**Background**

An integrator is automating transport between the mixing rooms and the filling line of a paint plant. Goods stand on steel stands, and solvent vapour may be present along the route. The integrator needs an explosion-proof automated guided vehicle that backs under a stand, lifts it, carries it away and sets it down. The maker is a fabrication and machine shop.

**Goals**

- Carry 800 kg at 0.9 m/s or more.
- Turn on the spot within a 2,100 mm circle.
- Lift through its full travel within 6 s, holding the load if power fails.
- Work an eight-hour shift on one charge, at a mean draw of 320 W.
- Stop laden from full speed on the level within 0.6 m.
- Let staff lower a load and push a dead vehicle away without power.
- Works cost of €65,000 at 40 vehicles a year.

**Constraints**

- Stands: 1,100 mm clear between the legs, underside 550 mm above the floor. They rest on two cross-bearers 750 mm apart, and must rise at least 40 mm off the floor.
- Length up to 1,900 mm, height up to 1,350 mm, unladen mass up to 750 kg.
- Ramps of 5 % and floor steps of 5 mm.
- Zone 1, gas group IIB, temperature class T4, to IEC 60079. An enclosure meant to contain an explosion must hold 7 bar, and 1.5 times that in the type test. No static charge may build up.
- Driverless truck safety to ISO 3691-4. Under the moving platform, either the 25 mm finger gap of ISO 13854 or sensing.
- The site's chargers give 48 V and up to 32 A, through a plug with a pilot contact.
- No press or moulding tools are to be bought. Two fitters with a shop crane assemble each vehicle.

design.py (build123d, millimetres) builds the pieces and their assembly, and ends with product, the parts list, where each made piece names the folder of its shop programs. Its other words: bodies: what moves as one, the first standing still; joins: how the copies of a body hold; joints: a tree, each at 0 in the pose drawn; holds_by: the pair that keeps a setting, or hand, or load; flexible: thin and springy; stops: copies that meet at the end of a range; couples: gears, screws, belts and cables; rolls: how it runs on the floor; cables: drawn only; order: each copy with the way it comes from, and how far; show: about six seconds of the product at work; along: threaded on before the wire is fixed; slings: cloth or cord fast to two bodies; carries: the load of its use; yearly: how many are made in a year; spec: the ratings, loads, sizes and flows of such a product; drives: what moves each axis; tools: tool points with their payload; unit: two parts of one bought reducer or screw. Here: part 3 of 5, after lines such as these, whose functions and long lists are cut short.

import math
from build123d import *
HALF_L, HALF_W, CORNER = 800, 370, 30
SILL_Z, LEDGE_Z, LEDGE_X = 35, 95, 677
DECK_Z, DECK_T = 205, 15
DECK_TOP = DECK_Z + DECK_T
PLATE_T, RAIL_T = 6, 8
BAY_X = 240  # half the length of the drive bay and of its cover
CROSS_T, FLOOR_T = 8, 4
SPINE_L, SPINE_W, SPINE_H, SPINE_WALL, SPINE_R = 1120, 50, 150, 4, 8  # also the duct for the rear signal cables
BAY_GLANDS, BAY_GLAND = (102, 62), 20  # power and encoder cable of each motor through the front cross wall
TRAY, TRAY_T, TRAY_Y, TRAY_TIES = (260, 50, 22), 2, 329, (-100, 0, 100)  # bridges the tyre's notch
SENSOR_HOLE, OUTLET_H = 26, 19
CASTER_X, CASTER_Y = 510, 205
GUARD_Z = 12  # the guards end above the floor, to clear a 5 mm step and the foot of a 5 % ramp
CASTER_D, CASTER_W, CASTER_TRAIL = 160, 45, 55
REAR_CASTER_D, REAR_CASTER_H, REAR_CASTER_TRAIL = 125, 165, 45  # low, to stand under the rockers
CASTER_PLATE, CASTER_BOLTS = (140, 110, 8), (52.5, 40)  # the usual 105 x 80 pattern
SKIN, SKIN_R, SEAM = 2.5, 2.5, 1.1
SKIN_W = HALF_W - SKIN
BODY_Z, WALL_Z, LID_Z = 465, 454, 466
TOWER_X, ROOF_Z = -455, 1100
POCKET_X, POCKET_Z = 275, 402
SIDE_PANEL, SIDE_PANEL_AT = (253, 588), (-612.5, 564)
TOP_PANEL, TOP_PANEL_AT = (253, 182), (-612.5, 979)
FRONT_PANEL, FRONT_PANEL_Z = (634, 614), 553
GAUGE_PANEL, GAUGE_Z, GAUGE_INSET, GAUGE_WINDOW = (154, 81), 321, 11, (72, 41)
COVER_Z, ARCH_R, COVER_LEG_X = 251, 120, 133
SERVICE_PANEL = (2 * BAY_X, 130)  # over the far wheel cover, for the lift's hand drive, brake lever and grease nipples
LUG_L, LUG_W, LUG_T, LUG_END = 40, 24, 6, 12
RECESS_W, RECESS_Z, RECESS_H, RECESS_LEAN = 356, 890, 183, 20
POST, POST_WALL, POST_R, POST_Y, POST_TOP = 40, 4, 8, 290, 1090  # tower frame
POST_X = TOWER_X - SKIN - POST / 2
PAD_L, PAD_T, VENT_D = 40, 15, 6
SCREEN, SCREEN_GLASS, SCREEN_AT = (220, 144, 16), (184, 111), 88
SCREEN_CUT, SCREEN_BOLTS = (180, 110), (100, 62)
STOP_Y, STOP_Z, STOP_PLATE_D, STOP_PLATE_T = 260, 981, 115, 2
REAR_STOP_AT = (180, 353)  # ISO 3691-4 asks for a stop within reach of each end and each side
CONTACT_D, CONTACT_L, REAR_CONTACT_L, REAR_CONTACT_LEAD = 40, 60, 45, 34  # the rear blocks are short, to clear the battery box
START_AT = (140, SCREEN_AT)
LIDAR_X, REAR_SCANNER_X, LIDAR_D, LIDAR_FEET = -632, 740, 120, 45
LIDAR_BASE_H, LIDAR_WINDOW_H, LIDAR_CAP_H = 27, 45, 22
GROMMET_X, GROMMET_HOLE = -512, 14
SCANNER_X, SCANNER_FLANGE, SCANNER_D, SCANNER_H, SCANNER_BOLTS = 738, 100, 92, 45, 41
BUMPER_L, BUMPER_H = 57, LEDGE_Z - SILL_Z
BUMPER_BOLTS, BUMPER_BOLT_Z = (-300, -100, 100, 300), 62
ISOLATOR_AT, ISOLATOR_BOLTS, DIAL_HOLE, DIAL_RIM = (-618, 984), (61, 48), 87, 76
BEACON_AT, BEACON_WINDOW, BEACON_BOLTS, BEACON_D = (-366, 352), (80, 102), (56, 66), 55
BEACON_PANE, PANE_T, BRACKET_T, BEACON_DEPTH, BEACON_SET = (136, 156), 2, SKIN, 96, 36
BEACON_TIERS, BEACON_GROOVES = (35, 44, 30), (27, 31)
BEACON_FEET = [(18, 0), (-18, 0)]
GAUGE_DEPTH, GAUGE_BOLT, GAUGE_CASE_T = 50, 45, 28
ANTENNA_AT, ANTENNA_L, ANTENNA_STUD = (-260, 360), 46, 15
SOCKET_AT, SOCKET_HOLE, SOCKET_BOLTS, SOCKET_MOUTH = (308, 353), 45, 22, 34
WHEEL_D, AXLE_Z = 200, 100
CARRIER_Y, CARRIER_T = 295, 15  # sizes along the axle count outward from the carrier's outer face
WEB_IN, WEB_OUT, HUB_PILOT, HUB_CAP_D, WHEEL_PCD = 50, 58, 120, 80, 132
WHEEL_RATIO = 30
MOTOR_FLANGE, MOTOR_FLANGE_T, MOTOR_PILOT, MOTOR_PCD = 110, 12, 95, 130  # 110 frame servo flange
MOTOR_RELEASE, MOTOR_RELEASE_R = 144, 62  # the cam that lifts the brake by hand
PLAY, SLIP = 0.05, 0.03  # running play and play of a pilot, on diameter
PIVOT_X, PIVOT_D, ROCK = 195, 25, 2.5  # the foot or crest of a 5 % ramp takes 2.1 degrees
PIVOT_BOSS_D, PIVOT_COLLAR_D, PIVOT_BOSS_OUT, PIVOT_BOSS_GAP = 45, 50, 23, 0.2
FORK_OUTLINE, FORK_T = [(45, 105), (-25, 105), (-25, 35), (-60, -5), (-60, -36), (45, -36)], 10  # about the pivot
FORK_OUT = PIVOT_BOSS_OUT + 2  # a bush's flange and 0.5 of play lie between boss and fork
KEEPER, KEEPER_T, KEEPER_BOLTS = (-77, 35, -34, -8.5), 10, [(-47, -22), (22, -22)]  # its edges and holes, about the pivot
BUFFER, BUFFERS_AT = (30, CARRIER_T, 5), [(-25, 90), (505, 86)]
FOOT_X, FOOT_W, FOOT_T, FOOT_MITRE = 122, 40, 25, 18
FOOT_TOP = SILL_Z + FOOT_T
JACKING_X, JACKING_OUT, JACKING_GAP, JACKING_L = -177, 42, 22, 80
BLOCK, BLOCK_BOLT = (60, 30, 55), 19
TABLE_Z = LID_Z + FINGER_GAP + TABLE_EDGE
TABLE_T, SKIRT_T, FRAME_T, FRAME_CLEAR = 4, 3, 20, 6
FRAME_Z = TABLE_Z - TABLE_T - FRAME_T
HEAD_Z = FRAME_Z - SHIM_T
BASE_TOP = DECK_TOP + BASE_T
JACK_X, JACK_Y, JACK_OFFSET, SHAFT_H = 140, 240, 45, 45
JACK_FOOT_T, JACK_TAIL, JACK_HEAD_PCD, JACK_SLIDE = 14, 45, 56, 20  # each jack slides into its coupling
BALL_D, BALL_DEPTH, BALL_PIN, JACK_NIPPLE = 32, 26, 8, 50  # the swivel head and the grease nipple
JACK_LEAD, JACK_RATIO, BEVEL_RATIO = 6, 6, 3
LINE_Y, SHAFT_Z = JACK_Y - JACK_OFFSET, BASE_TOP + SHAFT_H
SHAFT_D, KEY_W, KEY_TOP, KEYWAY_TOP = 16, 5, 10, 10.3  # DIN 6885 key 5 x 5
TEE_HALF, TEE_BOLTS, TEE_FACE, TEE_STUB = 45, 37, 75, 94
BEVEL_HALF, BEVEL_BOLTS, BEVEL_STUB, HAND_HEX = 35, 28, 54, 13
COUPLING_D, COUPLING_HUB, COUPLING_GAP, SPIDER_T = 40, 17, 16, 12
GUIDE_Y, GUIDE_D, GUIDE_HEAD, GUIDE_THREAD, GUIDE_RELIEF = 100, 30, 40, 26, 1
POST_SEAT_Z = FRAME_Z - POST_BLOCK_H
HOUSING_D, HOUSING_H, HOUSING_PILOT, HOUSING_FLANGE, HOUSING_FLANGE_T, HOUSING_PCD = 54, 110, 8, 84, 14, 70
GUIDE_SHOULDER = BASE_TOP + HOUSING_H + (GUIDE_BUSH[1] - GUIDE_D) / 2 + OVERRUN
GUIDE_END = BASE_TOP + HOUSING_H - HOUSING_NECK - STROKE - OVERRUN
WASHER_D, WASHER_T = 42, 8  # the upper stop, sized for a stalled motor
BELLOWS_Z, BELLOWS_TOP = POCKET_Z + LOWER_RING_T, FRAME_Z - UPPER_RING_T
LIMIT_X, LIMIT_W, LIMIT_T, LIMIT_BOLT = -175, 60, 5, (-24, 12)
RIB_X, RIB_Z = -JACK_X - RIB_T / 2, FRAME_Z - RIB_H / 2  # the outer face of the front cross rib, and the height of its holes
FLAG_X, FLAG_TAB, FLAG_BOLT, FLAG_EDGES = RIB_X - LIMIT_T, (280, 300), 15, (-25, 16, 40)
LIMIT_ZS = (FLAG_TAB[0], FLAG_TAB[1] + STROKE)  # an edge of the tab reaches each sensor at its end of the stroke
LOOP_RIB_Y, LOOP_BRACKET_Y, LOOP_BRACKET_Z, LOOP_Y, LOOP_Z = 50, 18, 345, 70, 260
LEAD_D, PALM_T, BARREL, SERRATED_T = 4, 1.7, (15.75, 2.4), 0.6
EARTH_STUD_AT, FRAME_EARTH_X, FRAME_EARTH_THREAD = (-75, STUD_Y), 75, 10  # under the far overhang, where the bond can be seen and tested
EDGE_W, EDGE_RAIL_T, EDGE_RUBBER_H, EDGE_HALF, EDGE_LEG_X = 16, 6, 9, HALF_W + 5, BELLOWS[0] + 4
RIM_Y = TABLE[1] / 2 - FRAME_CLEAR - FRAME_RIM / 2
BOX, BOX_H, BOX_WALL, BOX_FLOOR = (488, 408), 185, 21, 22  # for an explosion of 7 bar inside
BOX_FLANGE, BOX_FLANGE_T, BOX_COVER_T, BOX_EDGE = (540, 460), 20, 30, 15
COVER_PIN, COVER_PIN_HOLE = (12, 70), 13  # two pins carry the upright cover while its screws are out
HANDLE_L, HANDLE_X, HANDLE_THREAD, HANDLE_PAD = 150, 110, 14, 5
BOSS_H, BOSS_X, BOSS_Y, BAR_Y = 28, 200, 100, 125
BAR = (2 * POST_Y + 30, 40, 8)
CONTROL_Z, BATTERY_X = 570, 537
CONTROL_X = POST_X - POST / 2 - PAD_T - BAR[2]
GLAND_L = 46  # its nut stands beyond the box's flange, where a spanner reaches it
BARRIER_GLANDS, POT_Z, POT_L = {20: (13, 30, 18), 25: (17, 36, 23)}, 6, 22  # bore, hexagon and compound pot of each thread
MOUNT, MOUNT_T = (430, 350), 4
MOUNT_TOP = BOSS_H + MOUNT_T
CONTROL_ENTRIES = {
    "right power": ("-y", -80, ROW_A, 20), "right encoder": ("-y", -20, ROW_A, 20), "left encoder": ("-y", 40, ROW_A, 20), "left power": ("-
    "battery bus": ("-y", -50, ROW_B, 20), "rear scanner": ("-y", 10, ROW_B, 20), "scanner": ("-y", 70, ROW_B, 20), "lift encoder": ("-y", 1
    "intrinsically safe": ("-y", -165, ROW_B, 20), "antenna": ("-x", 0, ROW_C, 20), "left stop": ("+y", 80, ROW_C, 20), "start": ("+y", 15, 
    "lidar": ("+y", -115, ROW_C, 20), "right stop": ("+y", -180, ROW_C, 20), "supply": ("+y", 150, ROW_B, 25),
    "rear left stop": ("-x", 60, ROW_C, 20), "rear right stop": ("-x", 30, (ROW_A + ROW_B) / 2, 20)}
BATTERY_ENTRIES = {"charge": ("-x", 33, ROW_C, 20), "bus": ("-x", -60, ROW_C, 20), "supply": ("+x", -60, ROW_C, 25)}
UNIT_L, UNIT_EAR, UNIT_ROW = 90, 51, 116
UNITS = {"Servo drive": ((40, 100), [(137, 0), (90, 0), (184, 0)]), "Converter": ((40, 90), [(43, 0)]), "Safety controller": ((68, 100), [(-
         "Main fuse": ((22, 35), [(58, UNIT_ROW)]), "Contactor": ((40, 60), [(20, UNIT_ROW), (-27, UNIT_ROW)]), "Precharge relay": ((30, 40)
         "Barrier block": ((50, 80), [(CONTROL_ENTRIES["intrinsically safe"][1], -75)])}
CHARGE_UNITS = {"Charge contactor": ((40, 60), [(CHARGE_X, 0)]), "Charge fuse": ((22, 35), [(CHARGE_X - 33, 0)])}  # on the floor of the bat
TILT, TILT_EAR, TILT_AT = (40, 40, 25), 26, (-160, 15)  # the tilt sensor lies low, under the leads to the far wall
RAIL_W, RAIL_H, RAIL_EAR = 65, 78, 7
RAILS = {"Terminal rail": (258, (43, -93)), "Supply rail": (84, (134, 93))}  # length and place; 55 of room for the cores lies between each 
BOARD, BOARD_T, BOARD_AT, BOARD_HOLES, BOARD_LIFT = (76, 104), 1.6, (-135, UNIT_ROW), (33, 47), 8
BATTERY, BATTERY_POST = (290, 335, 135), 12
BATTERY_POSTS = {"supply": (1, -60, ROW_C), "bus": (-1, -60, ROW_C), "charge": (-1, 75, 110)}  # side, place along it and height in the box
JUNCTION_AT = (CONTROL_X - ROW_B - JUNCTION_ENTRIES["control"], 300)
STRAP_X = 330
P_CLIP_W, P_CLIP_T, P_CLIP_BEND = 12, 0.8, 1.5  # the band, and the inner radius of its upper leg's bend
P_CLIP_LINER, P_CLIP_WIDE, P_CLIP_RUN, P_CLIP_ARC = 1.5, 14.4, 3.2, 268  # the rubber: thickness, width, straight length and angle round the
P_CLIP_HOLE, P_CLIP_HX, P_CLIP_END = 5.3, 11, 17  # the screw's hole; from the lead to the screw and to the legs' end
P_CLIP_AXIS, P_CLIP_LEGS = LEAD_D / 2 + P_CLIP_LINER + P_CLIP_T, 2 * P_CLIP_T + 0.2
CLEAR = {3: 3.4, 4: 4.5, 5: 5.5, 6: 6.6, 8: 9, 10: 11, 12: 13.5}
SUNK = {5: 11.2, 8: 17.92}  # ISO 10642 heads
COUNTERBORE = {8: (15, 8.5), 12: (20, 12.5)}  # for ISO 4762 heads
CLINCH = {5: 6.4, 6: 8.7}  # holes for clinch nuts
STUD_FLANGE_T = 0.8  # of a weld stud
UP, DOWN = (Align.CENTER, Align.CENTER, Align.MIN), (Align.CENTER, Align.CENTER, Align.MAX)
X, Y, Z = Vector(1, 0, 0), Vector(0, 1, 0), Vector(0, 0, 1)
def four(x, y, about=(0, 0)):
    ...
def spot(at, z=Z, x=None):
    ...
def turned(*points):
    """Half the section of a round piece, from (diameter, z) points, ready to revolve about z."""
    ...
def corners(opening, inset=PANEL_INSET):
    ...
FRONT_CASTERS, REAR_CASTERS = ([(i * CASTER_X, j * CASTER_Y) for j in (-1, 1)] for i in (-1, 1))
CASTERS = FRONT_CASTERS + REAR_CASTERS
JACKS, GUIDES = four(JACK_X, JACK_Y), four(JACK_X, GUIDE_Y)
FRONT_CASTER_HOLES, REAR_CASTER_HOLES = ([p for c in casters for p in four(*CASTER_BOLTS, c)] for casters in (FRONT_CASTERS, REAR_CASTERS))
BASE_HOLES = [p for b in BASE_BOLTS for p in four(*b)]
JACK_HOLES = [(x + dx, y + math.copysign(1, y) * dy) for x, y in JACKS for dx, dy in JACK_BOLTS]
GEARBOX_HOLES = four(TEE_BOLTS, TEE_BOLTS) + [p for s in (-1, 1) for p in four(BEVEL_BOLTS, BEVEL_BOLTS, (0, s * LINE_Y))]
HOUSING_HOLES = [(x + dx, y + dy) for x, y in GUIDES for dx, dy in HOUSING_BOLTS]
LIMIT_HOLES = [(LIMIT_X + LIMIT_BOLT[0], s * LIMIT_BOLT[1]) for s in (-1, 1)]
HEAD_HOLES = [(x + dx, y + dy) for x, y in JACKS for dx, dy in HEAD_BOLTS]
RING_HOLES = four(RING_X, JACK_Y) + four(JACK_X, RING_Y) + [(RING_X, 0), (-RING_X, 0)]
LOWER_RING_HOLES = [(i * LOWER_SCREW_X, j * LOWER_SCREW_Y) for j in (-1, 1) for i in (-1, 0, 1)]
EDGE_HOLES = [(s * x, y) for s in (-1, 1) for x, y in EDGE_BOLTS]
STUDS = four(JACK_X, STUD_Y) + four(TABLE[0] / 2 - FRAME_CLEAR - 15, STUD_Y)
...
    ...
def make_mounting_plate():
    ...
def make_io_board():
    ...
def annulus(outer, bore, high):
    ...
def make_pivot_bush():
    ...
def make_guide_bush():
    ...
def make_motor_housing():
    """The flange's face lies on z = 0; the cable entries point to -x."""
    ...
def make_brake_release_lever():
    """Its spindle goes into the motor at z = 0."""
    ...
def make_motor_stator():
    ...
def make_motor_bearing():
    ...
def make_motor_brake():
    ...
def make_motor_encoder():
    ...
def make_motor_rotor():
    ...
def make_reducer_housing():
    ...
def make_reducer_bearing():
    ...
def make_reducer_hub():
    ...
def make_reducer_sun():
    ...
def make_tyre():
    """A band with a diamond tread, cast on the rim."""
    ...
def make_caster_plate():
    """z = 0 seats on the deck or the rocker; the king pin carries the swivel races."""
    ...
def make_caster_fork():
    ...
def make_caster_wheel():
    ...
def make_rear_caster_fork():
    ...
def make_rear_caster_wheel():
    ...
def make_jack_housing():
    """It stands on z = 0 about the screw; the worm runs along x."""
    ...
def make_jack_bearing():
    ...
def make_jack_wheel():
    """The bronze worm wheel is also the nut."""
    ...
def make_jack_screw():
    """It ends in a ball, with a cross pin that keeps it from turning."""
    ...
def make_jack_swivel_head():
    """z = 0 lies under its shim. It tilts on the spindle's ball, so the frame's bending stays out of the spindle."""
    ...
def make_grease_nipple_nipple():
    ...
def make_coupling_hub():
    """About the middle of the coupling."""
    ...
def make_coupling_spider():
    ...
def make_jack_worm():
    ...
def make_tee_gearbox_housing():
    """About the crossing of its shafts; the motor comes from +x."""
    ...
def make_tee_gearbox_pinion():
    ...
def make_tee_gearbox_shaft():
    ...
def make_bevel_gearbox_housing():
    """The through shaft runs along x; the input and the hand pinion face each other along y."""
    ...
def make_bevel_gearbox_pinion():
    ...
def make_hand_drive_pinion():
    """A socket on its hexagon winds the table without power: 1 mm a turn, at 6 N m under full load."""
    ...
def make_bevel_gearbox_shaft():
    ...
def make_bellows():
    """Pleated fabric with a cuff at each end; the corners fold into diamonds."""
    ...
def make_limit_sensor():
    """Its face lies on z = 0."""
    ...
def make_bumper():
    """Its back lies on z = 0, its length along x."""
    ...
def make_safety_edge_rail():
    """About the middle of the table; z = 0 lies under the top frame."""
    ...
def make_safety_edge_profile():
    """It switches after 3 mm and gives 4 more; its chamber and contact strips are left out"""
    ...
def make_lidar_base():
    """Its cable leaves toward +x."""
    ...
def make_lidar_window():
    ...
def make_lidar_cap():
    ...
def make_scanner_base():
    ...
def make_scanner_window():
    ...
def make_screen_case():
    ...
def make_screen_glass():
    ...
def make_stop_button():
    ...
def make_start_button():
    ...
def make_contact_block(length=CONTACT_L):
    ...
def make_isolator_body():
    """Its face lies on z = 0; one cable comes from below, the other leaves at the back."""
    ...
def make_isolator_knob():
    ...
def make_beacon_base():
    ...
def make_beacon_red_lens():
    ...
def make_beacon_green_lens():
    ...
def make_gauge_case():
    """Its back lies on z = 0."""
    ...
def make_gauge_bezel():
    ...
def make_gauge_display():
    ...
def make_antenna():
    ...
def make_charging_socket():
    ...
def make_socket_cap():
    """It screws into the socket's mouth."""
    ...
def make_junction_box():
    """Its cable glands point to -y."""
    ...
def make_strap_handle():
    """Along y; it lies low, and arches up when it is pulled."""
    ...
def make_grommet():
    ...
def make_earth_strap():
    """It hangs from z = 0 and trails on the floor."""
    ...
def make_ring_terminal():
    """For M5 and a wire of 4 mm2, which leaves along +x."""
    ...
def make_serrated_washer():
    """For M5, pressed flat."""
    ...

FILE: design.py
def make_p_clip_band():
    """The lead runs along y above the origin; the screw is at +x."""
    loop, bend, upper = P_CLIP_AXIS - P_CLIP_T / 2, P_CLIP_BEND + P_CLIP_T / 2, P_CLIP_LEGS - P_CLIP_T / 2  # to the middle of the band
    fall = math.asin((P_CLIP_AXIS - upper - bend) / (loop + bend))
    root, angle = (loop + bend) * math.cos(fall), math.degrees(fall)
    with BuildPart() as band:
        with BuildLine(Plane.XZ) as path:
            Line((P_CLIP_END, P_CLIP_T / 2), (0, P_CLIP_T / 2))
            CenterArc((0, P_CLIP_AXIS), loop, -90, -270 - angle)
            CenterArc((root, upper + bend), bend, 180 - angle, 90 + angle)
            Line((root, upper), (P_CLIP_END, upper))
        with BuildSketch(Plane((P_CLIP_END, 0, P_CLIP_T / 2), x_dir=Y, z_dir=-X)):
            Rectangle(P_CLIP_W, P_CLIP_T)
        sweep(path=path.line)
        with Locations((P_CLIP_HX, 0)):
            Cylinder(P_CLIP_HOLE / 2, 10, mode=Mode.SUBTRACT)
        fillet(band.edges().filter_by(Axis.Z).group_by(Axis.X)[-1], 0.4 * P_CLIP_W)
    return band.part


def make_p_clip_liner():
    with BuildPart() as liner:
        with BuildSketch(Plane.YZ) as channel:  # it grips the band's edges
            with Locations((0, (P_CLIP_T + P_CLIP_LINER - 0.8) / 2)):
                Rectangle(P_CLIP_WIDE, P_CLIP_T + P_CLIP_LINER + 0.8)
            with Locations((0, P_CLIP_T / 2)):
                Rectangle(P_CLIP_W + 0.1, P_CLIP_T + 0.1, mode=Mode.SUBTRACT)
            with Locations((0, -0.5)):
                Rectangle(P_CLIP_W - 4, 1.2, mode=Mode.SUBTRACT)
        extrude(amount=P_CLIP_RUN)
        revolve(channel.sketch, axis=Axis((0, 0, P_CLIP_AXIS), Y), revolution_arc=P_CLIP_ARC)
        split(bisect_by=Plane.XY)  # the screw presses the lips flat
    return liner.part


def gland(thread, bore, across):
    with BuildPart() as body:
        revolve(turned((0, -14), (thread, -14), (thread, 0), (across - 3, 0), (across - 3, GLAND_L - 2), (across - 5, GLAND_L), (0, GLAND_L)), Axis.Z)
        for z, high in ((0, 6), (GLAND_L - 13, 10)):
            with BuildSketch(Plane.XY.offset(z)):
                RegularPolygon(across / 2, 6, major_radius=False)
            extrude(amount=high)
        Hole(bore / 2)
    return body.part


def make_gland_m20():
    return gland(BAY_GLAND, 13, 24)


def make_barrier_gland(thread):
    bore, across, pot = BARRIER_GLANDS[thread]
    with BuildPart() as body:
        add(gland(thread, bore, across))
        with Locations((0, 0, POT_Z)):
            Cylinder(pot / 2, POT_L, align=UP, mode=Mode.SUBTRACT)
    return body.part


def make_barrier_compound(thread):
    """It sets round each bared core, so that neither flame nor gas passes along the cable."""
    with BuildPart() as plug:
        Cylinder((BARRIER_GLANDS[thread][2] - PLAY) / 2, POT_L, align=UP)
    return plug.part


def unit_case(name, fins=0):
    """An electric unit on a foot with two ears; its terminals lie on top."""
    w, high = (UNITS | CHARGE_UNITS)[name][0]
    with BuildPart() as case:
        Box(w, UNIT_L, high - 10, align=UP)
        Box(min(w, 30), 2 * UNIT_EAR + 10, 3, align=UP)
        with Locations((0, 0, high - 10)):
            with Locations((0, 33), (0, -33)):
                Box(w - 4, 16, 10, align=UP)
            if fins:
                with GridLocations(w / fins, 0, fins, 1):
                    Box(2, 44, 8, align=UP)
        with Locations((0, UNIT_EAR), (0, -UNIT_EAR)):
            Hole(CLEAR[4] / 2)
    return case.part


def make_servo_drive():
    return unit_case("Servo drive", 5)


def make_barrier_block():
    return unit_case("Barrier block")


def make_navigation_computer():
    return unit_case("Navigation computer", 8)


def make_safety_controller():
    return unit_case("Safety controller")


def make_converter():
    return unit_case("Converter", 5)


def make_contactor():
    return unit_case("Contactor")


def make_main_fuse():
    return unit_case("Main fuse")


def make_precharge_relay():
    return unit_case("Precharge relay")


def make_charge_contactor():
    return unit_case("Charge contactor")


def make_charge_fuse():
    return unit_case("Charge fuse")


def terminal_blocks(name):
    length = RAILS[name][0]
    with BuildPart() as rail:
        Box(length, RAIL_W, RAIL_H, align=UP)
        chamfer(rail.edges().filter_by(Axis.X).group_by(Axis.Z)[-1], 2)
        Box(length + 4 * RAIL_EAR, 35, 3, align=UP)
        with Locations(*[(s * (length / 2 + RAIL_EAR), 0) for s in (1, -1)]):
            Hole(CLEAR[4] / 2)
    return rail.part


def make_terminal_rail():
    return terminal_blocks("Terminal rail")


def make_supply_rail():
    return terminal_blocks("Supply rail")


def make_tilt_sensor():
    """Its lead leaves at the top."""
    with BuildPart() as sensor:
        Box(*TILT, align=UP)
        Box(2 * TILT_EAR + 10, 20, 3, align=UP)
        with Locations((TILT_EAR, 0), (-TILT_EAR, 0)):
            Hole(CLEAR[4] / 2)
    return sensor.part


def make_battery():
    """It stands on two rails."""
    with BuildPart() as battery:
        Box(*BATTERY, align=UP)
        fillet(battery.edges().filter_by(Axis.Z), 8)
        with Locations((0, BOSS_Y), (0, -BOSS_Y)):
            Box(2 * BOSS_X + 24, 30, MOUNT_T, align=UP)
        with Locations(*[(side * BATTERY[0] / 2, along, z - BOSS_H) for side, along, z in BATTERY_POSTS.values()]):
            Box(2 * BATTERY_POST, 30, 30)
        with Locations(*four(BOSS_X, BOSS_Y)):
            Hole(CLEAR[6] / 2)
        with Locations(*[(x, y, BATTERY[2]) for x, y in HANDLE_HOLES]):
            Hole(6 / 2, HANDLE_THREAD)
    return battery.part


# ======== Standard fasteners

def headed(d, length, head, socket):
    """A screw from the (diameter, z) points of its head; the shank points to -z."""
    top = head[-1][1]
    with BuildPart() as screw:
        revolve(turned((0, -length), (d - 1.2, -length), (d, 0.6 - length), *head, (0, top)), Axis.Z)
        with BuildSketch(Plane.XY.offset(top)):
            RegularPolygon(socket / 2, 6, major_radius=False)
        extrude(amount=-0.4 * d, mode=Mode.SUBTRACT)
    return screw.part


def make_cap_screw(d, length):
    head, socket = {3: (5.5, 2.5), 4: (7, 3), 5: (8.5, 4), 6: (10, 5), 8: (13, 6), 10: (16, 8), 12: (18, 10)}[d]
    return headed(d, length, [(d, 0), (head, 0), (head, 0.9 * d), (head - 0.18 * d, d)], socket)


def make_button_screw(d, length):
    head, socket = {5: (9.5, 3), 6: (10.5, 4)}[d]
    return headed(d, length, [(d, 0), (head, 0), (head, 0.08 * d), (0.9 * head, 0.22 * d), (0.7 * head, 0.42 * d), (0.47 * head, 0.55 * d)], socket)


def make_sunk_screw(d, length):
    return headed(d, length, [(d, (d - SUNK[d]) / 2), (SUNK[d], 0)], {5: 3, 8: 5}[d])


def make_set_screw():
    return headed(6, 10, [(6, 0)], 3)


def make_hexagon_screw(d, length):
    across, high = {5: (8, 3.5), 12: (18, 7.5)}[d]
    with BuildPart() as screw:
        revolve(turned((0, -length), (d - 1.2, -length), (d, 0.6 - length), (d, 0), (0, 0)), Axis.Z)
        with BuildSketch():
            RegularPolygon(across / 2, 6, major_radius=False)
        extrude(amount=high)
    return screw.part


def make_nut(d, across, high):
    with BuildPart() as nut:
        with BuildSketch():
            RegularPolygon(across / 2, 6, major_radius=False)
        extrude(amount=high)
        Hole(d / 2)
    return nut.part


def make_lock_nut(d):
    across, high, collar, top = {5: (8, 4.7, 7.5, 6.2), 8: (13, 6.8, 12.2, 9.2)}[d]
    with BuildPart() as nut:
        add(make_nut(d, across, high))
        Cylinder(collar / 2, top, align=UP)
        Hole(d / 2)
    return nut.part


def make_clinch_nut(d):
    body, high = {5: (8.7, 2), 6: (11, 4)}[d]
    with BuildPart() as nut:
        revolve(turned((d, -0.9), (CLINCH[d], -0.9), (CLINCH[d], 0), (body, 0), (body, high), (d, high)), Axis.Z)
    return nut.part


def make_weld_stud(d, length, flange):
    with BuildPart() as stud:
        revolve(turned((0, 0), (flange, 0), (flange, STUD_FLANGE_T), (d, STUD_FLANGE_T), (d, length - 0.6), (d - 1.2, length), (0, length)), Axis.Z)
    return stud.part


def make_cover_pin():
    with BuildPart() as pin:
        Cylinder(COVER_PIN[0] / 2, COVER_PIN[1], align=UP)
        chamfer(pin.edges().filter_by(GeomType.CIRCLE), 1.2)
    return pin.part


# ======== Where things stand

def upright(at, normal):
    """A place on a wall: z along the normal, y up."""
    return spot(at, normal, Z.cross(normal))


def on(places, points, z=0, way=Z):
    return [place * spot((x, y, z), way, X) for place in places for x, y in points]


HERE = [Location()]
SIDES = (-1, 1)  # left and right, or front and rear
LEAN = math.radians(RECESS_LEAN)
RECESS = spot((SKIN - HALF_L, 0, RECESS_Z), (-math.cos(LEAN), 0, math.sin(LEAN)), -Y)
SCREEN_PLACE = RECESS * Pos(0, SCREEN_AT)
START = RECESS * Pos(*START_AT)
FRONT = upright((-HALF_L, 0, FRONT_PANEL_Z), X)
SIDE_PANELS = [upright((SIDE_PANEL_AT[0], s * HALF_W, SIDE_PANEL_AT[1]), -s * Y) for s in SIDES]
TOP = upright((TOP_PANEL_AT[0], -HALF_W, TOP_PANEL_AT[1]), Y)
GAUGE = upright((0, -HALF_W, GAUGE_Z), Y)
GAUGE_CASE = upright((0, GAUGE_DEPTH - SKIN_W, GAUGE_Z), -Y)
COVERS = [upright((0, s * HALF_W, AXLE_Z), -s * Y) for s in SIDES]
SERVICE = upright((0, HALF_W, COVER_Z + SERVICE_PANEL[1] / 2), -Y)
COVER_HOLES = [(x, z - AXLE_Z) for x, z in COVER_SCREWS]
LUGGED = [(FRONT, corners(FRONT_PANEL)), *[(place, corners(SIDE_PANEL)) for place in SIDE_PANELS], (GAUGE, corners(GAUGE_PANEL, GAUGE_INSET)), (SERVICE, corners(SERVICE_PANEL)),
          *[(place, COVER_HOLES[:2]) for place in COVERS]]
STOPS = [upright((-HALF_L, s * STOP_Y, STOP_Z), -X) for s in SIDES]
REAR_STOPS = [upright((HALF_L, s * REAR_STOP_AT[0], REAR_STOP_AT[1]), X) for s in SIDES]
ISOLATOR = upright((ISOLATOR_AT[0], -SKIN_W, ISOLATOR_AT[1]), -Y)
BEACON_WALL = upright((BEACON_AT[0], -SKIN_W, BEACON_AT[1]), Y)
BEACON = Pos(BEACON_AT[0], PANE_T + BEACON_SET - SKIN_W, BEACON_AT[1] - BEACON_PANE[1] / 2 + BRACKET_T)
LIDAR, REAR_SCANNER = Pos(LIDAR_X, 0, ROOF_Z), spot((REAR_SCANNER_X, 0, LEDGE_Z), Z, -X)
SCANNER = Pos(-SCANNER_X, 0, LEDGE_Z)
BUMPERS = [upright((s * HALF_L, 0, SILL_Z + BUMPER_H / 2), s * X) for s in SIDES]
SOCKET, ANTENNA = upright((HALF_L, *SOCKET_AT), X), upright((HALF_L, *ANTENNA_AT), X)
DRIVES = [upright((0, s * CARRIER_Y, AXLE_Z), s * Y) for s in SIDES]
DRIVE_INPUTS = [DRIVES[0], DRIVES[1] * Rot(0, 0, 180)]
MOTORS = [place * Pos(0, 0, -CARRIER_T) for place in DRIVE_INPUTS] + [spot((TEE_FACE, 0, SHAFT_Z), -X, Y)]
PIVOTS = [upright((PIVOT_X, s * CARRIER_Y, AXLE_Z), s * Y) for s in SIDES]
BLOCKS = [upright((JACKING_X, s * CARRIER_Y, AXLE_Z), s * Y) for s in SIDES]
JACKING = [(JACKING_X, s * (CARRIER_Y + JACKING_OUT)) for s in SIDES]
ROCKER_Y, KEEPER_Y = CARRIER_Y - CARRIER_T / 2, CARRIER_Y + FORK_OUT + FORK_T
FORK_HALF = (CARRIER_T + FORK_T) / 2 + FORK_OUT
JACK_PLACES = [spot((x, y, BASE_TOP), Z, math.copysign(1, y) * X) for x, y in JACKS]
COUPLINGS = ([spot((i * (BEVEL_STUB + COUPLING_GAP / 2), j * LINE_Y, SHAFT_Z), X, Z) for i, j in four(1, 1)]
             + [spot((0, s * (TEE_STUB + COUPLING_GAP / 2), SHAFT_Z), Y, Z) for s in SIDES])
HUBS = [place * Rot(turn, 0, 0) for place in COUPLINGS for turn in (0, 180)]
LIMITS = [spot((FLAG_X - 2, 0, z), X) for z in LIMIT_ZS]
EARTH_STUD = spot((*EARTH_STUD_AT, TABLE_Z - TABLE_T), -Z, X)

# Bare earth points: the limit bracket, the cross rib, the frame's rim and the stud under the table top; each lead leaves along x
EARTHS = [spot((LIMIT_X, -LOOP_BRACKET_Y, LOOP_BRACKET_Z), -X, -Z), spot((RIB_X, -LOOP_RIB_Y, RIB_Z), -X, -Z), spot((FRAME_EARTH_X, RIM_Y, FRAME_Z), -Z, -X), EARTH_STUD * Pos(0, 0, STUD_FLANGE_T)]
BONDS = on(EARTHS, [(0, 0)], SERRATED_T)
CLIPS = [spot(at, -X, -Y) * Pos(-P_CLIP_HX, 0) for at in ((LIMIT_X, LOOP_BRACKET_Y, LOOP_BRACKET_Z), (RIB_X, LOOP_RIB_Y, RIB_Z))]
EDGES = [spot((0, 0, FRAME_Z), Z, s * X) for s in SIDES]
BAY_ENTRIES = [spot((-BAY_X, s * y, AXLE_Z), X, Z) for s in SIDES for y in BAY_GLANDS]
GAUGE_HOLES = [(s * GAUGE_BOLT, 0) for s in SIDES]
CONTROL, BATTERY_BOX = spot((CONTROL_X, 0, CONTROL_Z), -X, -Y), spot((BATTERY_X, 0, DECK_TOP + BAR[2]), Z, -Y)
BOXES = [CONTROL, BATTERY_BOX]
HANDLED = on(BOXES, [(0, 0)], BOX_H + BOX_COVER_T) + [BATTERY_BOX * Pos(0, 0, BOSS_H + BATTERY[2])]  # both covers and the battery
JUNCTION_BOX = Pos(*JUNCTION_AT, DECK_TOP)
ENTRIES = [(box, entry) for box, entries in zip(BOXES, (CONTROL_ENTRIES, BATTERY_ENTRIES)) for entry in entries.values()]


def units(name):
    return on([CONTROL], UNITS[name][1], MOUNT_TOP) if name in UNITS else on([BATTERY_BOX], CHARGE_UNITS[name][1], BOX_FLOOR)


def lugs(seats):
    return [place * spot((u, v, SKIN), Z, math.copysign(1, u) * X) for place, points in seats for u, v in points]


def glands(thread):
    return [box * entry_place(*entry) for box, entry in ENTRIES if entry[3] == thread]


def each(piece, places):
    return [place * piece for place in places]


if __name__ == "__main__":
    assembly = Compound(children=[
        Pos(0, 0, DECK_Z) * make_deck_plate(),  # Deck plate-1
        upright((-SPINE_L / 2, 0, DECK_Z - SPINE_H / 2), X) * make_spine(),  # Spine-1
        upright((-BAY_X, 0, SILL_Z), -X) * make_front_cross_wall(),  # Front cross wall-1
        upright((BAY_X, 0, SILL_Z), X) * make_rear_cross_wall(),  # Rear cross wall-1
        *each(make_end_wall(), [upright((s * (LEDGE_X - PLATE_T), 0, LEDGE_Z), s * X) for s in SIDES]),  # End wall
        *each(make_side_plate(), [spot((i * BAY_X, j * (HALF_W - PLATE_T / 2), SILL_Z), -i * Y, i * X) for j in SIDES for i in SIDES]),  # Side plate
        spot((-LEDGE_X, 0, LEDGE_Z - PLATE_T), Z, -X) * make_front_ledge(),  # Front ledge-1
        Pos(LEDGE_X, 0, LEDGE_Z - PLATE_T) * make_rear_ledge(),  # Rear ledge-1
        *each(make_bumper_rail(), [upright((s * (HALF_L - RAIL_T), 0, SILL_Z), s * X) for s in SIDES]),  # Bumper rail
        spot((-CASTER_X, 0, SILL_Z), Z, -X) * make_floor_plate(),  # Floor plate-1
        *each(make_toe_guard(), on(HERE, CASTERS, GUARD_Z)),  # Toe guard
        *each(make_cover_foot(), [spot((0, j * SKIN_W, SILL_Z + FOOT_T / 2), i * j * Z, i * X) for j in SIDES for i in SIDES]),  # Cover foot
        *each(make_fork_cheek(), [upright((PIVOT_X, j * (ROCKER_Y + i * FORK_HALF), AXLE_Z), -Y) for j in SIDES for i in SIDES]),  # Fork cheek
        *each(make_tower_post(), [Pos(POST_X, s * POST_Y, DECK_TOP) for s in SIDES]),  # Tower post
        *each(make_post_pad(), on([CONTROL], four(POST_Y, BAR_Y), -BAR[2] - PAD_T)),  # Post pad
        *each(make_cable_tray(), [Pos(0, s * TRAY_Y, DECK_TOP) for s in SIDES]),  # Cable tray
        spot((POST_X, POST / 2 - POST_Y, POST_TOP - POST / 2), Y, X) * make_tower_beam(),  # Tower beam-1
        upright((0, -SKIN_W, 0), -Y) * make_left_side_sheet(),  # Left side sheet-1
        upright((0, HALF_W, 0), -Y) * make_right_side_sheet(),  # Right side sheet-1
        Pos(-HALF_L, 0, DECK_TOP) * make_front_sheet(),  # Front sheet-1
        spot((HALF_L, 0, DECK_TOP), Z, -X) * make_rear_sheet(),  # Rear sheet-1
        Pos(TOWER_X, 0, ROOF_Z) * make_tower_back(),  # Tower back-1
        Pos(0, 0, POCKET_Z) * make_lift_pocket(),  # Lift pocket-1
        RECESS * make_screen_recess(),  # Screen recess-1
        *each(make_recess_cheek(), [upright((SKIN - HALF_L, s * (RECESS_W + SKIN) / 2, RECESS_Z), -Y) for s in SIDES]),  # Recess cheek
        *each(make_panel_lug(), lugs(LUGGED)),  # Panel lug
        *each(make_stud_lug(), lugs([(TOP, corners(TOP_PANEL))])),  # Stud lug
        *each(make_lid_lug(), [spot(Vector(*at, LID_Z - SKIN) + Vector(way).normalized() * SKIN, Z, Vector(way)) for at, way in LID_SEATS]),  # Lid lug
        GAUGE * Pos(0, 0, SKIN) * make_gauge_bracket(),  # Gauge bracket-1
        *each(make_clinch_nut(5), on(HERE, LOWER_RING_HOLES, POCKET_Z - SKIN, -Z) + on([SOCKET], SOCKET_HOLES, -SKIN, -Z) + on([GAUGE_CASE], GAUGE_HOLES, -SKIN, -Z) + on([BEACON_WALL], four(*BEACON_BOLTS), PANE_T + BRACKET_T)),  # Clinch nut
        Pos(-STRAP_X, 0, SILL_Z + FLOOR_T) * make_clinch_nut(6),  # Earth nut-1

        FRONT * make_front_panel(),  # Front panel-1
        *each(make_side_panel(), SIDE_PANELS),  # Side panel
        TOP * make_isolator_panel(),  # Isolator panel-1
        GAUGE * make_gauge_panel(),  # Gauge panel-1
        SERVICE * make_service_panel(),  # Service panel-1
        *each(make_wheel_cover(), COVERS),  # Wheel cover
        spot((POCKET_X, 0, LID_Z), -Z, X) * make_rear_lid(),  # Rear lid-1
        *each(make_button_screw(6, 10), [p for place, points in LUGGED[:5] for p in on([place], points, 0, -Z)] + on(COVERS, COVER_HOLES, 0, -Z) + [Pos(p.X, p.Y, LID_Z) for p in LID_SCREWS]),  # Panel screw
        *each(make_weld_stud(5, 16, 6.5), on([TOP], corners(TOP_PANEL), SKIN)),  # Panel stud
        *each(annulus(10, 5.3, 1), on([TOP], corners(TOP_PANEL), SKIN + LUG_T)),  # Panel washer
        *each(make_lock_nut(5), on([TOP], corners(TOP_PANEL), SKIN + LUG_T + 1)),  # Panel nut

        *each(make_caster_plate(), on(HERE, FRONT_CASTERS, DECK_Z)),  # Caster plate
        *each(make_caster_fork(), on(HERE, FRONT_CASTERS, DECK_Z)),  # Caster fork
        *each(make_caster_wheel(), [spot((x - CASTER_TRAIL, y, CASTER_D / 2), Y) for x, y in FRONT_CASTERS]),  # Caster wheel
        *each(make_caster_plate(), on(HERE, REAR_CASTERS, REAR_CASTER_H)),  # Rear caster plate
        *each(make_rear_caster_fork(), on(HERE, REAR_CASTERS, REAR_CASTER_H)),  # Rear caster fork
        *each(make_rear_caster_wheel(), [spot((x - REAR_CASTER_TRAIL, y, REAR_CASTER_D / 2), Y) for x, y in REAR_CASTERS]),  # Rear caster wheel
        *each(make_cap_screw(10, 20), on(HERE, FRONT_CASTER_HOLES, DECK_Z - CASTER_PLATE[2], -Z) + on(HERE, REAR_CASTER_HOLES, REAR_CASTER_H - CASTER_PLATE[2], -Z)),  # Caster screw

        *each(make_carrier_plate(), [upright((0, s * ROCKER_Y - CARRIER_T / 2, AXLE_Z), -Y) for s in SIDES]),  # Carrier plate
        *each(make_pivot_boss(), PIVOTS),  # Pivot boss
        *each(make_caster_seat(), [spot((CASTER_X, s * CASTER_Y, REAR_CASTER_H), Z, s * X) for s in SIDES]),  # Caster seat
        *each(make_guard_stay(), [spot((CASTER_X, s * CASTER_Y, 0), -s * X, -s * Y) for s in SIDES]),  # Guard stay
        *each(make_buffer_pad(), [Pos(x, s * ROCKER_Y, AXLE_Z + z) for s in SIDES for x, z in BUFFERS_AT]),  # Buffer pad
        *each(make_pivot_bush(), on(PIVOTS, [(0, 0)], PIVOT_BOSS_OUT) + on(PIVOTS, [(0, 0)], -CARRIER_T - PIVOT_BOSS_OUT, -Z)),  # Pivot bush
        *each(make_pivot_pin(), PIVOTS),  # Pivot pin
        *each(make_pin_keeper(), [upright((PIVOT_X, s * (KEEPER_Y + KEEPER_T / 2), AXLE_Z), -Y) for s in SIDES]),  # Pin keeper
        *each(make_cap_screw(8, 20), [spot((PIVOT_X + x, s * (KEEPER_Y + KEEPER_T), AXLE_Z + z), s * Y) for s in SIDES for x, z in KEEPER_BOLTS]),  # Keeper screw
        *each(make_jacking_block(), BLOCKS),  # Jacking block
        *each(make_cap_screw(10, 70), on(BLOCKS, [(s * BLOCK_BOLT, 0) for s in SIDES], BLOCK[2])),  # Block screw
        *each(make_hexagon_screw(12, JACKING_L), on(HERE, JACKING, FOOT_TOP + JACKING_GAP + JACKING_L)),  # Jacking screw
        *each(make_nut(12, 18, 6), on(HERE, JACKING, AXLE_Z + BLOCK[1] / 2)),  # Jacking lock nut
        *each(make_reducer_housing(), DRIVES),  # Reducer housing
        *each(make_reducer_bearing(), [place * Pos(0, 0, z) for place in DRIVES for z in (19, 36)]),  # Reducer bearing
        *each(make_reducer_hub(), DRIVES),  # Reducer hub
        *each(make_reducer_sun(), DRIVE_INPUTS),  # Reducer sun shaft
        *each(make_cap_screw(8, 30), on(DRIVES, REDUCER_BOLTS, -CARRIER_T, -Z)),  # Reducer screw
        *each(make_wheel_rim(), DRIVES),  # Wheel rim
        *each(make_tyre(), DRIVES),  # Tyre
        *each(make_cap_screw(6, 20), on(DRIVES, WHEEL_BOLTS, WEB_OUT)),  # Wheel screw
        *each(make_motor_housing(), MOTORS),  # Motor housing
        *each(make_motor_stator(), [place * Pos(0, 0, -93) for place in MOTORS]),  # Motor stator
        *each(make_motor_rotor(), MOTORS),  # Motor rotor
        *each(make_motor_bearing(), [place * Pos(0, 0, z) for place in MOTORS for z in (-16, -118)]),  # Motor bearing
        *each(make_motor_brake(), [place * Pos(0, 0, -160) for place in MOTORS]),  # Motor brake
        *each(make_motor_encoder(), [place * Pos(0, 0, -188) for place in MOTORS]),  # Motor encoder
        *each(make_brake_release_lever(), [place * spot((MOTOR_RELEASE_R, 0, -MOTOR_RELEASE), X, -Y) for place in MOTORS]),  # Brake release lever
        *each(make_cap_screw(8, 40), on(MOTORS[:2], MOTOR_BOLTS, -MOTOR_FLANGE_T, -Z)),  # Drive motor screw
        *each(make_cap_screw(8, 25), on(MOTORS[2:], MOTOR_BOLTS, -MOTOR_FLANGE_T, -Z)),  # Lift motor screw

        Pos(0, 0, BASE_TOP) * make_lift_base(),  # Lift base-1
        *each(make_cap_screw(10, 30), on(HERE, BASE_HOLES, BASE_TOP)),  # Base screw
        *each(make_jack_housing(), JACK_PLACES),  # Jack housing
        *each(make_jack_bearing(), [place * Pos(0, 0, z) for place in JACK_PLACES for z in (20, 57)]),  # Jack thrust bearing
        *each(make_jack_wheel(), JACK_PLACES),  # Jack worm wheel
        *each(make_jack_screw(), JACK_PLACES),  # Jack spindle
        *each(make_jack_swivel_head(), on(JACK_PLACES, [(0, 0)], HEAD_Z - BASE_TOP)),  # Jack swivel head
        *each(make_head_shim(), on(HERE, JACKS, HEAD_Z)),  # Head shim
        *each(make_grease_nipple_nipple(), [place * spot((0, JACK_NIPPLE, SHAFT_H), Y, X) for place in JACK_PLACES]),  # Grease nipple
        *each(make_jack_worm(), [spot((x, math.copysign(LINE_Y, y), SHAFT_Z), X, Z) for x, y in JACKS]),  # Jack worm
        *each(make_cap_screw(10, 25), on(HERE, JACK_HOLES, BASE_TOP + JACK_FOOT_T)),  # Jack foot screw
        Pos(0, 0, SHAFT_Z) * make_tee_gearbox_housing(),  # Tee gearbox housing-1
        spot((0, 0, SHAFT_Z), X, Y) * make_tee_gearbox_pinion(),  # Tee gearbox pinion-1
        spot((0, 0, SHAFT_Z), Y, Z) * make_tee_gearbox_shaft(),  # Tee gearbox shaft-1
        *each(make_bevel_gearbox_housing(), [Pos(0, s * LINE_Y, SHAFT_Z) for s in SIDES]),  # Bevel gearbox housing
        *each(make_bevel_gearbox_pinion(), [spot((0, s * LINE_Y, SHAFT_Z), -s * Y, Z) for s in SIDES]),  # Bevel gearbox pinion
        *each(make_hand_drive_pinion(), [spot((0, s * LINE_Y, SHAFT_Z), s * Y, Z) for s in SIDES]),  # Hand drive pinion
        *each(make_bevel_gearbox_shaft(), [spot((0, s * LINE_Y, SHAFT_Z), X, Z) for s in SIDES]),  # Bevel gearbox shaft
        *each(make_cap_screw(6, 100), on(HERE, GEARBOX_HOLES, SHAFT_Z + SHAFT_H)),  # Gearbox screw
        *each(make_coupling_hub(), HUBS),  # Coupling hub
        *each(make_coupling_spider(), COUPLINGS),  # Coupling spider
        *each(make_set_screw(), [place * spot((COUPLING_D / 2, 0, (COUPLING_GAP + COUPLING_HUB) / 2), X) for place in HUBS]),  # Coupling set screw
        *each(make_guide_housing(), on(HERE, GUIDES, BASE_TOP)),  # Guide housing
        *each(make_guide_bush(), on(HERE, GUIDES, BASE_TOP + HOUSING_H)),  # Guide bush
        *each(make_cap_screw(8, 25), on(HERE, HOUSING_HOLES, BASE_TOP + HOUSING_FLANGE_T)),  # Guide housing screw
        *each(make_guide_post(), on(HERE, GUIDES, GUIDE_SHOULDER)),  # Guide post
        *each(make_stop_washer(), on(HERE, GUIDES, GUIDE_END, -Z)),  # Stop washer
        *each(make_cap_screw(12, 30), on(HERE, GUIDES, GUIDE_END - WASHER_T, -Z)),  # Stop washer screw
        Pos(LIMIT_X, 0, BASE_TOP) * make_limit_bracket(),  # Limit bracket-1
        *each(make_cap_screw(6, 16), on(HERE, LIMIT_HOLES, BASE_TOP + LIMIT_T)),  # Limit bracket screw
        *each(make_limit_sensor(), LIMITS),  # Limit sensor
        *each(make_nut(12, 18, 6), [spot((x, 0, place.position.Z), way, Y) for x, way in ((LIMIT_X + LIMIT_T, X), (LIMIT_X, -X)) for place in LIMITS]),  # Limit sensor nut
        upright((FLAG_X, 0, RIB_Z), X) * make_limit_flag(),  # Limit flag-1
        *each(make_cap_screw(5, 12), [spot((FLAG_X, s * FLAG_BOLT, RIB_Z), -X) for s in SIDES]),  # Flag screw
        EARTH_STUD * make_weld_stud(5, 12, 9),  # Earth stud-1
        *each(make_serrated_washer(), EARTHS),  # Serrated washer
        *each(make_ring_terminal(), BONDS),  # Ring terminal
        *each(make_cap_screw(5, 8), on(BONDS[:3], [(0, 0)], PALM_T)),  # Bonding screw
        BONDS[3] * Pos(0, 0, PALM_T) * make_lock_nut(5),  # Bonding nut-1
        *each(make_p_clip_band(), CLIPS),  # P-clip band
        *each(make_p_clip_liner(), CLIPS),  # P-clip liner
        *each(make_cap_screw(5, 8), on(CLIPS, [(P_CLIP_HX, 0)], P_CLIP_LEGS)),  # Clip screw
        Pos(0, 0, POCKET_Z) * make_lower_bellows_frame(),  # Lower bellows frame-1
        *each(make_hexagon_screw(5, 10), on(HERE, LOWER_RING_HOLES, BELLOWS_Z)),  # Bellows screw
        Pos(0, 0, BELLOWS_Z) * make_bellows(),  # Bellows-1
        Pos(0, 0, BELLOWS_TOP) * make_upper_bellows_frame(),  # Upper bellows frame-1
        Pos(0, 0, FRAME_Z + FRAME_T) * make_top_frame(),  # Top frame-1
        *each(make_post_block(), on(HERE, GUIDES, POST_SEAT_Z)),  # Post block
        *each(make_long_rib(), [upright((0, s * GUIDE_Y, RIB_Z), s * Y) for s in SIDES]),  # Long rib
        *each(make_cross_rib(), [upright((s * JACK_X, 0, RIB_Z), s * X) for s in SIDES]),  # Cross rib
        *each(make_safety_edge_rail(), EDGES),  # Safety edge rail
        *each(make_safety_edge_profile(), on(EDGES, [(0, 0)], -EDGE_RAIL_T)),  # Safety edge profile
        *each(make_cap_screw(12, 130), on(HERE, GUIDES, FRAME_Z + FRAME_T - COUNTERBORE[12][1])),  # Post screw
        *each(make_cap_screw(8, 25), on(HERE, HEAD_HOLES, FRAME_Z + FRAME_T - COUNTERBORE[8][1])),  # Spindle head screw
        *each(make_sunk_screw(5, 25), on(HERE, EDGE_HOLES + RING_HOLES, FRAME_Z + FRAME_T)),  # Top frame screw
        Pos(0, 0, TABLE_Z) * make_table_top(),  # Table top-1
        *each(make_table_skirt(), [spot((0, 0, TABLE_Z), Z, s * X) for s in SIDES]),  # Table skirt
        *each(make_weld_stud(8, 35, 13), on(HERE, STUDS, TABLE_Z - TABLE_T, -Z)),  # Table stud
        *each(annulus(16, 8.4, 1.6), on(HERE, STUDS, FRAME_Z, -Z)),  # Table washer
        *each(make_lock_nut(8), on(HERE, STUDS, FRAME_Z - 1.6, -Z)),  # Table nut

        CONTROL * make_control_box(),  # Control box-1
        BATTERY_BOX * make_battery_box(),  # Battery box-1
        *each(make_box_cover(), on(BOXES, [(0, 0)], BOX_H)),  # Box cover
        *each(make_cap_screw(10, 50), on(BOXES, BOX_BOLTS, BOX_H + BOX_COVER_T)),  # Box cover screw
        *each(make_cover_pin(), on([CONTROL], COVER_PINS, BOX_H - BOX_FLANGE_T)),  # Cover pin
        *each(make_strap_handle(), on(HANDLED, [(s * HANDLE_X, 0) for s in SIDES])),  # Strap handle
        *each(make_cap_screw(6, 16), on(HANDLED, HANDLE_HOLES, HANDLE_PAD)),  # Handle screw
        *each(make_box_bar(), on(BOXES, [(0, BAR_Y), (0, -BAR_Y)], -BAR[2], -Z)),  # Box bar
        *each(make_sunk_screw(8, 20), on(BOXES, four(BOSS_X, BAR_Y), -BAR[2], -Z)),  # Box bar screw
        *each(make_cap_screw(8, 20), on(BOXES, four(POST_Y, BAR_Y))),  # Box mounting screw
        *each(make_gland_m20(), BAY_ENTRIES),  # Gland M20
        *each(make_barrier_gland(20), glands(20)),  # Barrier gland M20
        *each(make_barrier_gland(25), glands(25)),  # Barrier gland M25
        *each(make_barrier_compound(20), on(glands(20), [(0, 0)], POT_Z)),  # Barrier compound M20
        *each(make_barrier_compound(25), on(glands(25), [(0, 0)], POT_Z)),  # Barrier compound M25
        BATTERY_BOX * Pos(0, 0, BOSS_H) * make_battery(),  # Battery-1
        *each(make_charge_contactor(), units("Charge contactor")),  # Charge contactor
        *each(make_charge_fuse(), units("Charge fuse")),  # Charge fuse
        *each(make_cap_screw(4, 10), on([BATTERY_BOX], CHARGE_HOLES, BOX_FLOOR + 3)),  # Charge unit screw
        CONTROL * Pos(0, 0, BOSS_H) * make_mounting_plate(),  # Mounting plate-1
        *each(make_cap_screw(6, 16), on(BOXES, four(BOSS_X, BOSS_Y), MOUNT_TOP)),  # Boss screw
        *each(make_servo_drive(), units("Servo drive")),  # Servo drive
        *each(make_barrier_block(), units("Barrier block")),  # Barrier block
        *each(make_navigation_computer(), units("Navigation computer")),  # Navigation computer
        *each(make_safety_controller(), units("Safety controller")),  # Safety controller
        *each(make_converter(), units("Converter")),  # Converter
        *each(make_contactor(), units("Contactor")),  # Contactor
        *each(make_main_fuse(), units("Main fuse")),  # Main fuse
        *each(make_precharge_relay(), units("Precharge relay")),  # Precharge relay
        CONTROL * Pos(*RAILS["Terminal rail"][1], MOUNT_TOP) * make_terminal_rail(),  # Terminal rail-1
        CONTROL * Pos(*RAILS["Supply rail"][1], MOUNT_TOP) * make_supply_rail(),  # Supply rail-1
        CONTROL * Pos(*TILT_AT, MOUNT_TOP) * make_tilt_sensor(),  # Tilt sensor-1
        *each(make_cap_screw(4, 8), on([CONTROL], UNIT_HOLES, MOUNT_TOP + 3)),  # Unit screw

        *each(annulus(4.2, 3, MOUNT_T + BOARD_LIFT), on([CONTROL], four(*BOARD_HOLES, BOARD_AT), BOSS_H)),  # Board standoff
        CONTROL * Pos(*BOARD_AT, MOUNT_TOP + BOARD_LIFT) * make_io_board(),  # IO board-1
        *each(make_cap_screw(3, 8), on([CONTROL], four(*BOARD_HOLES, BOARD_AT), MOUNT_TOP + BOARD_LIFT + BOARD_T)),  # Board screw
        JUNCTION_BOX * make_junction_box(),  # Junction box-1
        *each(make_cap_screw(5, 12), on(HERE, JUNCTION_HOLES, DECK_TOP + 3)),  # Junction box screw

        *each(make_bumper(), BUMPERS),  # Bumper
        *each(make_cap_screw(8, 20), on(BUMPERS, [(y, BUMPER_BOLT_Z - SILL_Z - BUMPER_H / 2) for y in BUMPER_BOLTS], -RAIL_T, -Z)),  # Bumper screw
        LIDAR * make_lidar_base(),  # Lidar base-1
        LIDAR * Pos(0, 0, LIDAR_BASE_H) * make_lidar_window(),  # Lidar window-1
        LIDAR * Pos(0, 0, LIDAR_BASE_H + LIDAR_WINDOW_H) * make_lidar_cap(),  # Lidar cap-1
        *each(make_cap_screw(5, 8), on([LIDAR], four(LIDAR_FEET, LIDAR_FEET), -SKIN, -Z)),  # Roof lidar screw
        REAR_SCANNER * make_lidar_base(),  # Rear scanner base-1
        REAR_SCANNER * Pos(0, 0, LIDAR_BASE_H) * make_lidar_window(),  # Rear scanner window-1
        REAR_SCANNER * Pos(0, 0, LIDAR_BASE_H + LIDAR_WINDOW_H) * make_lidar_cap(),  # Rear scanner cap-1
        *each(make_grommet(), [Pos(GROMMET_X, 0, ROOF_Z), BEACON * spot((0, BEACON_DEPTH - BEACON_SET, OUTLET_H), Y)]),  # Grommet
        SCANNER * make_scanner_base(),  # Scanner base-1
        SCANNER * Pos(0, 0, SCANNER_H) * make_scanner_window(),  # Scanner window-1
        *each(make_cap_screw(5, 12), on([SCANNER], four(SCANNER_BOLTS, SCANNER_BOLTS), -PLATE_T, -Z) + on([REAR_SCANNER], four(LIDAR_FEET, LIDAR_FEET), -PLATE_T, -Z)),  # Ledge sensor screw
        SCREEN_PLACE * make_screen_case(),  # Screen case-1
        SCREEN_PLACE * Pos(0, 0, SCREEN[2] - 2) * make_screen_glass(),  # Screen glass-1
        *each(make_cap_screw(5, 10), on([SCREEN_PLACE], four(*SCREEN_BOLTS), -SKIN, -Z)),  # Screen screw
        *each(make_stop_plate(), STOPS + REAR_STOPS),  # Stop plate
        *each(make_stop_button(), on(STOPS + REAR_STOPS, [(0, 0)], STOP_PLATE_T)),  # Emergency stop button
        *each(make_contact_block(), on(STOPS, [(0, 0)], -SKIN)),  # Stop contact block
        *each(make_contact_block(REAR_CONTACT_L), on(REAR_STOPS, [(0, 0)], -SKIN)),  # Rear stop contact block
        START * make_start_button(),  # Start button-1
        START * Pos(0, 0, -SKIN) * make_contact_block(),  # Start contact block-1
        ISOLATOR * make_isolator_body(),  # Isolator body-1
        ISOLATOR * make_isolator_knob(),  # Isolator knob-1
        *each(make_button_screw(5, 10), on([ISOLATOR], four(*ISOLATOR_BOLTS), SKIN) + on([BEACON_WALL], four(*BEACON_BOLTS), -SKIN, -Z) + on([SOCKET], SOCKET_HOLES, 4)),  # Fitting screw
        BEACON_WALL * make_beacon_pane(),  # Beacon pane-1
        BEACON_WALL * Pos(0, 0, PANE_T) * make_beacon_bracket(),  # Beacon bracket-1
        BEACON * make_beacon_base(),  # Beacon base-1
        BEACON * Pos(0, 0, BEACON_TIERS[0]) * make_beacon_red_lens(),  # Beacon red lens-1
        BEACON * Pos(0, 0, sum(BEACON_TIERS[:2])) * make_beacon_green_lens(),  # Beacon green lens-1
        *each(make_cap_screw(5, 10), on([BEACON], BEACON_FEET, -BRACKET_T, -Z)),  # Beacon screw
        GAUGE * Pos(0, 0, SKIN) * make_gauge_pane(),  # Gauge pane-1
        GAUGE_CASE * make_gauge_case(),  # Gauge case-1
        GAUGE_CASE * Pos(0, 0, GAUGE_CASE_T - 2) * make_gauge_bezel(),  # Gauge bezel-1
        GAUGE_CASE * Pos(0, 0, GAUGE_CASE_T - 2) * make_gauge_display(),  # Gauge display-1
        *each(make_cap_screw(5, 10), on([GAUGE_CASE], GAUGE_HOLES, 4)),  # Gauge screw
        SOCKET * make_charging_socket(),  # Charging socket-1
        SOCKET * Pos(0, 0, 4) * make_socket_cap(),  # Socket cap-1
        ANTENNA * make_antenna(),  # Antenna-1
        ANTENNA * spot((0, 0, -SKIN), -Z) * make_lock_nut(8),  # Antenna nut-1
        Pos(-STRAP_X, 0, SILL_Z) * make_earth_strap(),  # Earth strap-1
        spot((-STRAP_X, 0, SILL_Z - 2), -Z) * make_button_screw(6, 12),  # Earth strap screw-1
    ])


# ======== The product

ORANGE, GREY = "#e8571f paint", "#77747a paint"
S235, S355, C45, STAINLESS = "mild steel S235", "structural steel S355", "steel C45", "stainless steel 304"
MOTOR = "flameproof servo motor 48 V 750 W 2.4 N m 3000 rpm, with brake 4 N m, hand release and sin/cos safety encoder"
REDUCER = f"planetary wheel reducer {WHEEL_RATIO}:1, 200 N m"
JACK = f"worm gearbox screw jack 25 kN, {JACK_RATIO}:1, lead screw Tr30 x {JACK_LEAD}, with swivel head"
TEE, BEVEL = f"bevel gearbox {BEVEL_RATIO}:1 with motor flange and through shaft", "bevel gearbox 1:1 with through shaft and two pinions"
COUPLING = f"jaw coupling {COUPLING_D} x {2 * COUPLING_HUB + COUPLING_GAP}, keyed bores {SHAFT_D}, 17 N m, takes 0.2 mm and 1.2 degrees"
CASTER, REAR_CASTER = (f"heavy swivel castor {d} x {CASTER_W}, antistatic polyurethane, {load} kg" for d, load in ((CASTER_D, 500), (REAR_CASTER_D, 450)))
LIDAR_UNIT = "flameproof lidar 360 degrees, 24 V 10 W"
SCANNER_UNIT, REAR_SCANNER_UNIT = (f"flameproof safety laser scanner PL d, protective field {reach} m, 24 V {watts} W" for reach, watts in ((3, 4), (4, 10)))
SOCKET_UNIT = "flameproof charging socket 60 V 32 A, with pilot contact, plug switch and screw cap"
BEACON_UNIT, GAUGE_UNIT = "flameproof beacon with sounder, red and green, 24 V 5 W", "intrinsically safe battery gauge"
SCREEN_UNIT, ISOLATOR_UNIT = "flameproof touch screen 8 inch, 24 V 8 W", "flameproof rotary isolator switch, 2 poles, 125 A, with two barrier glands"
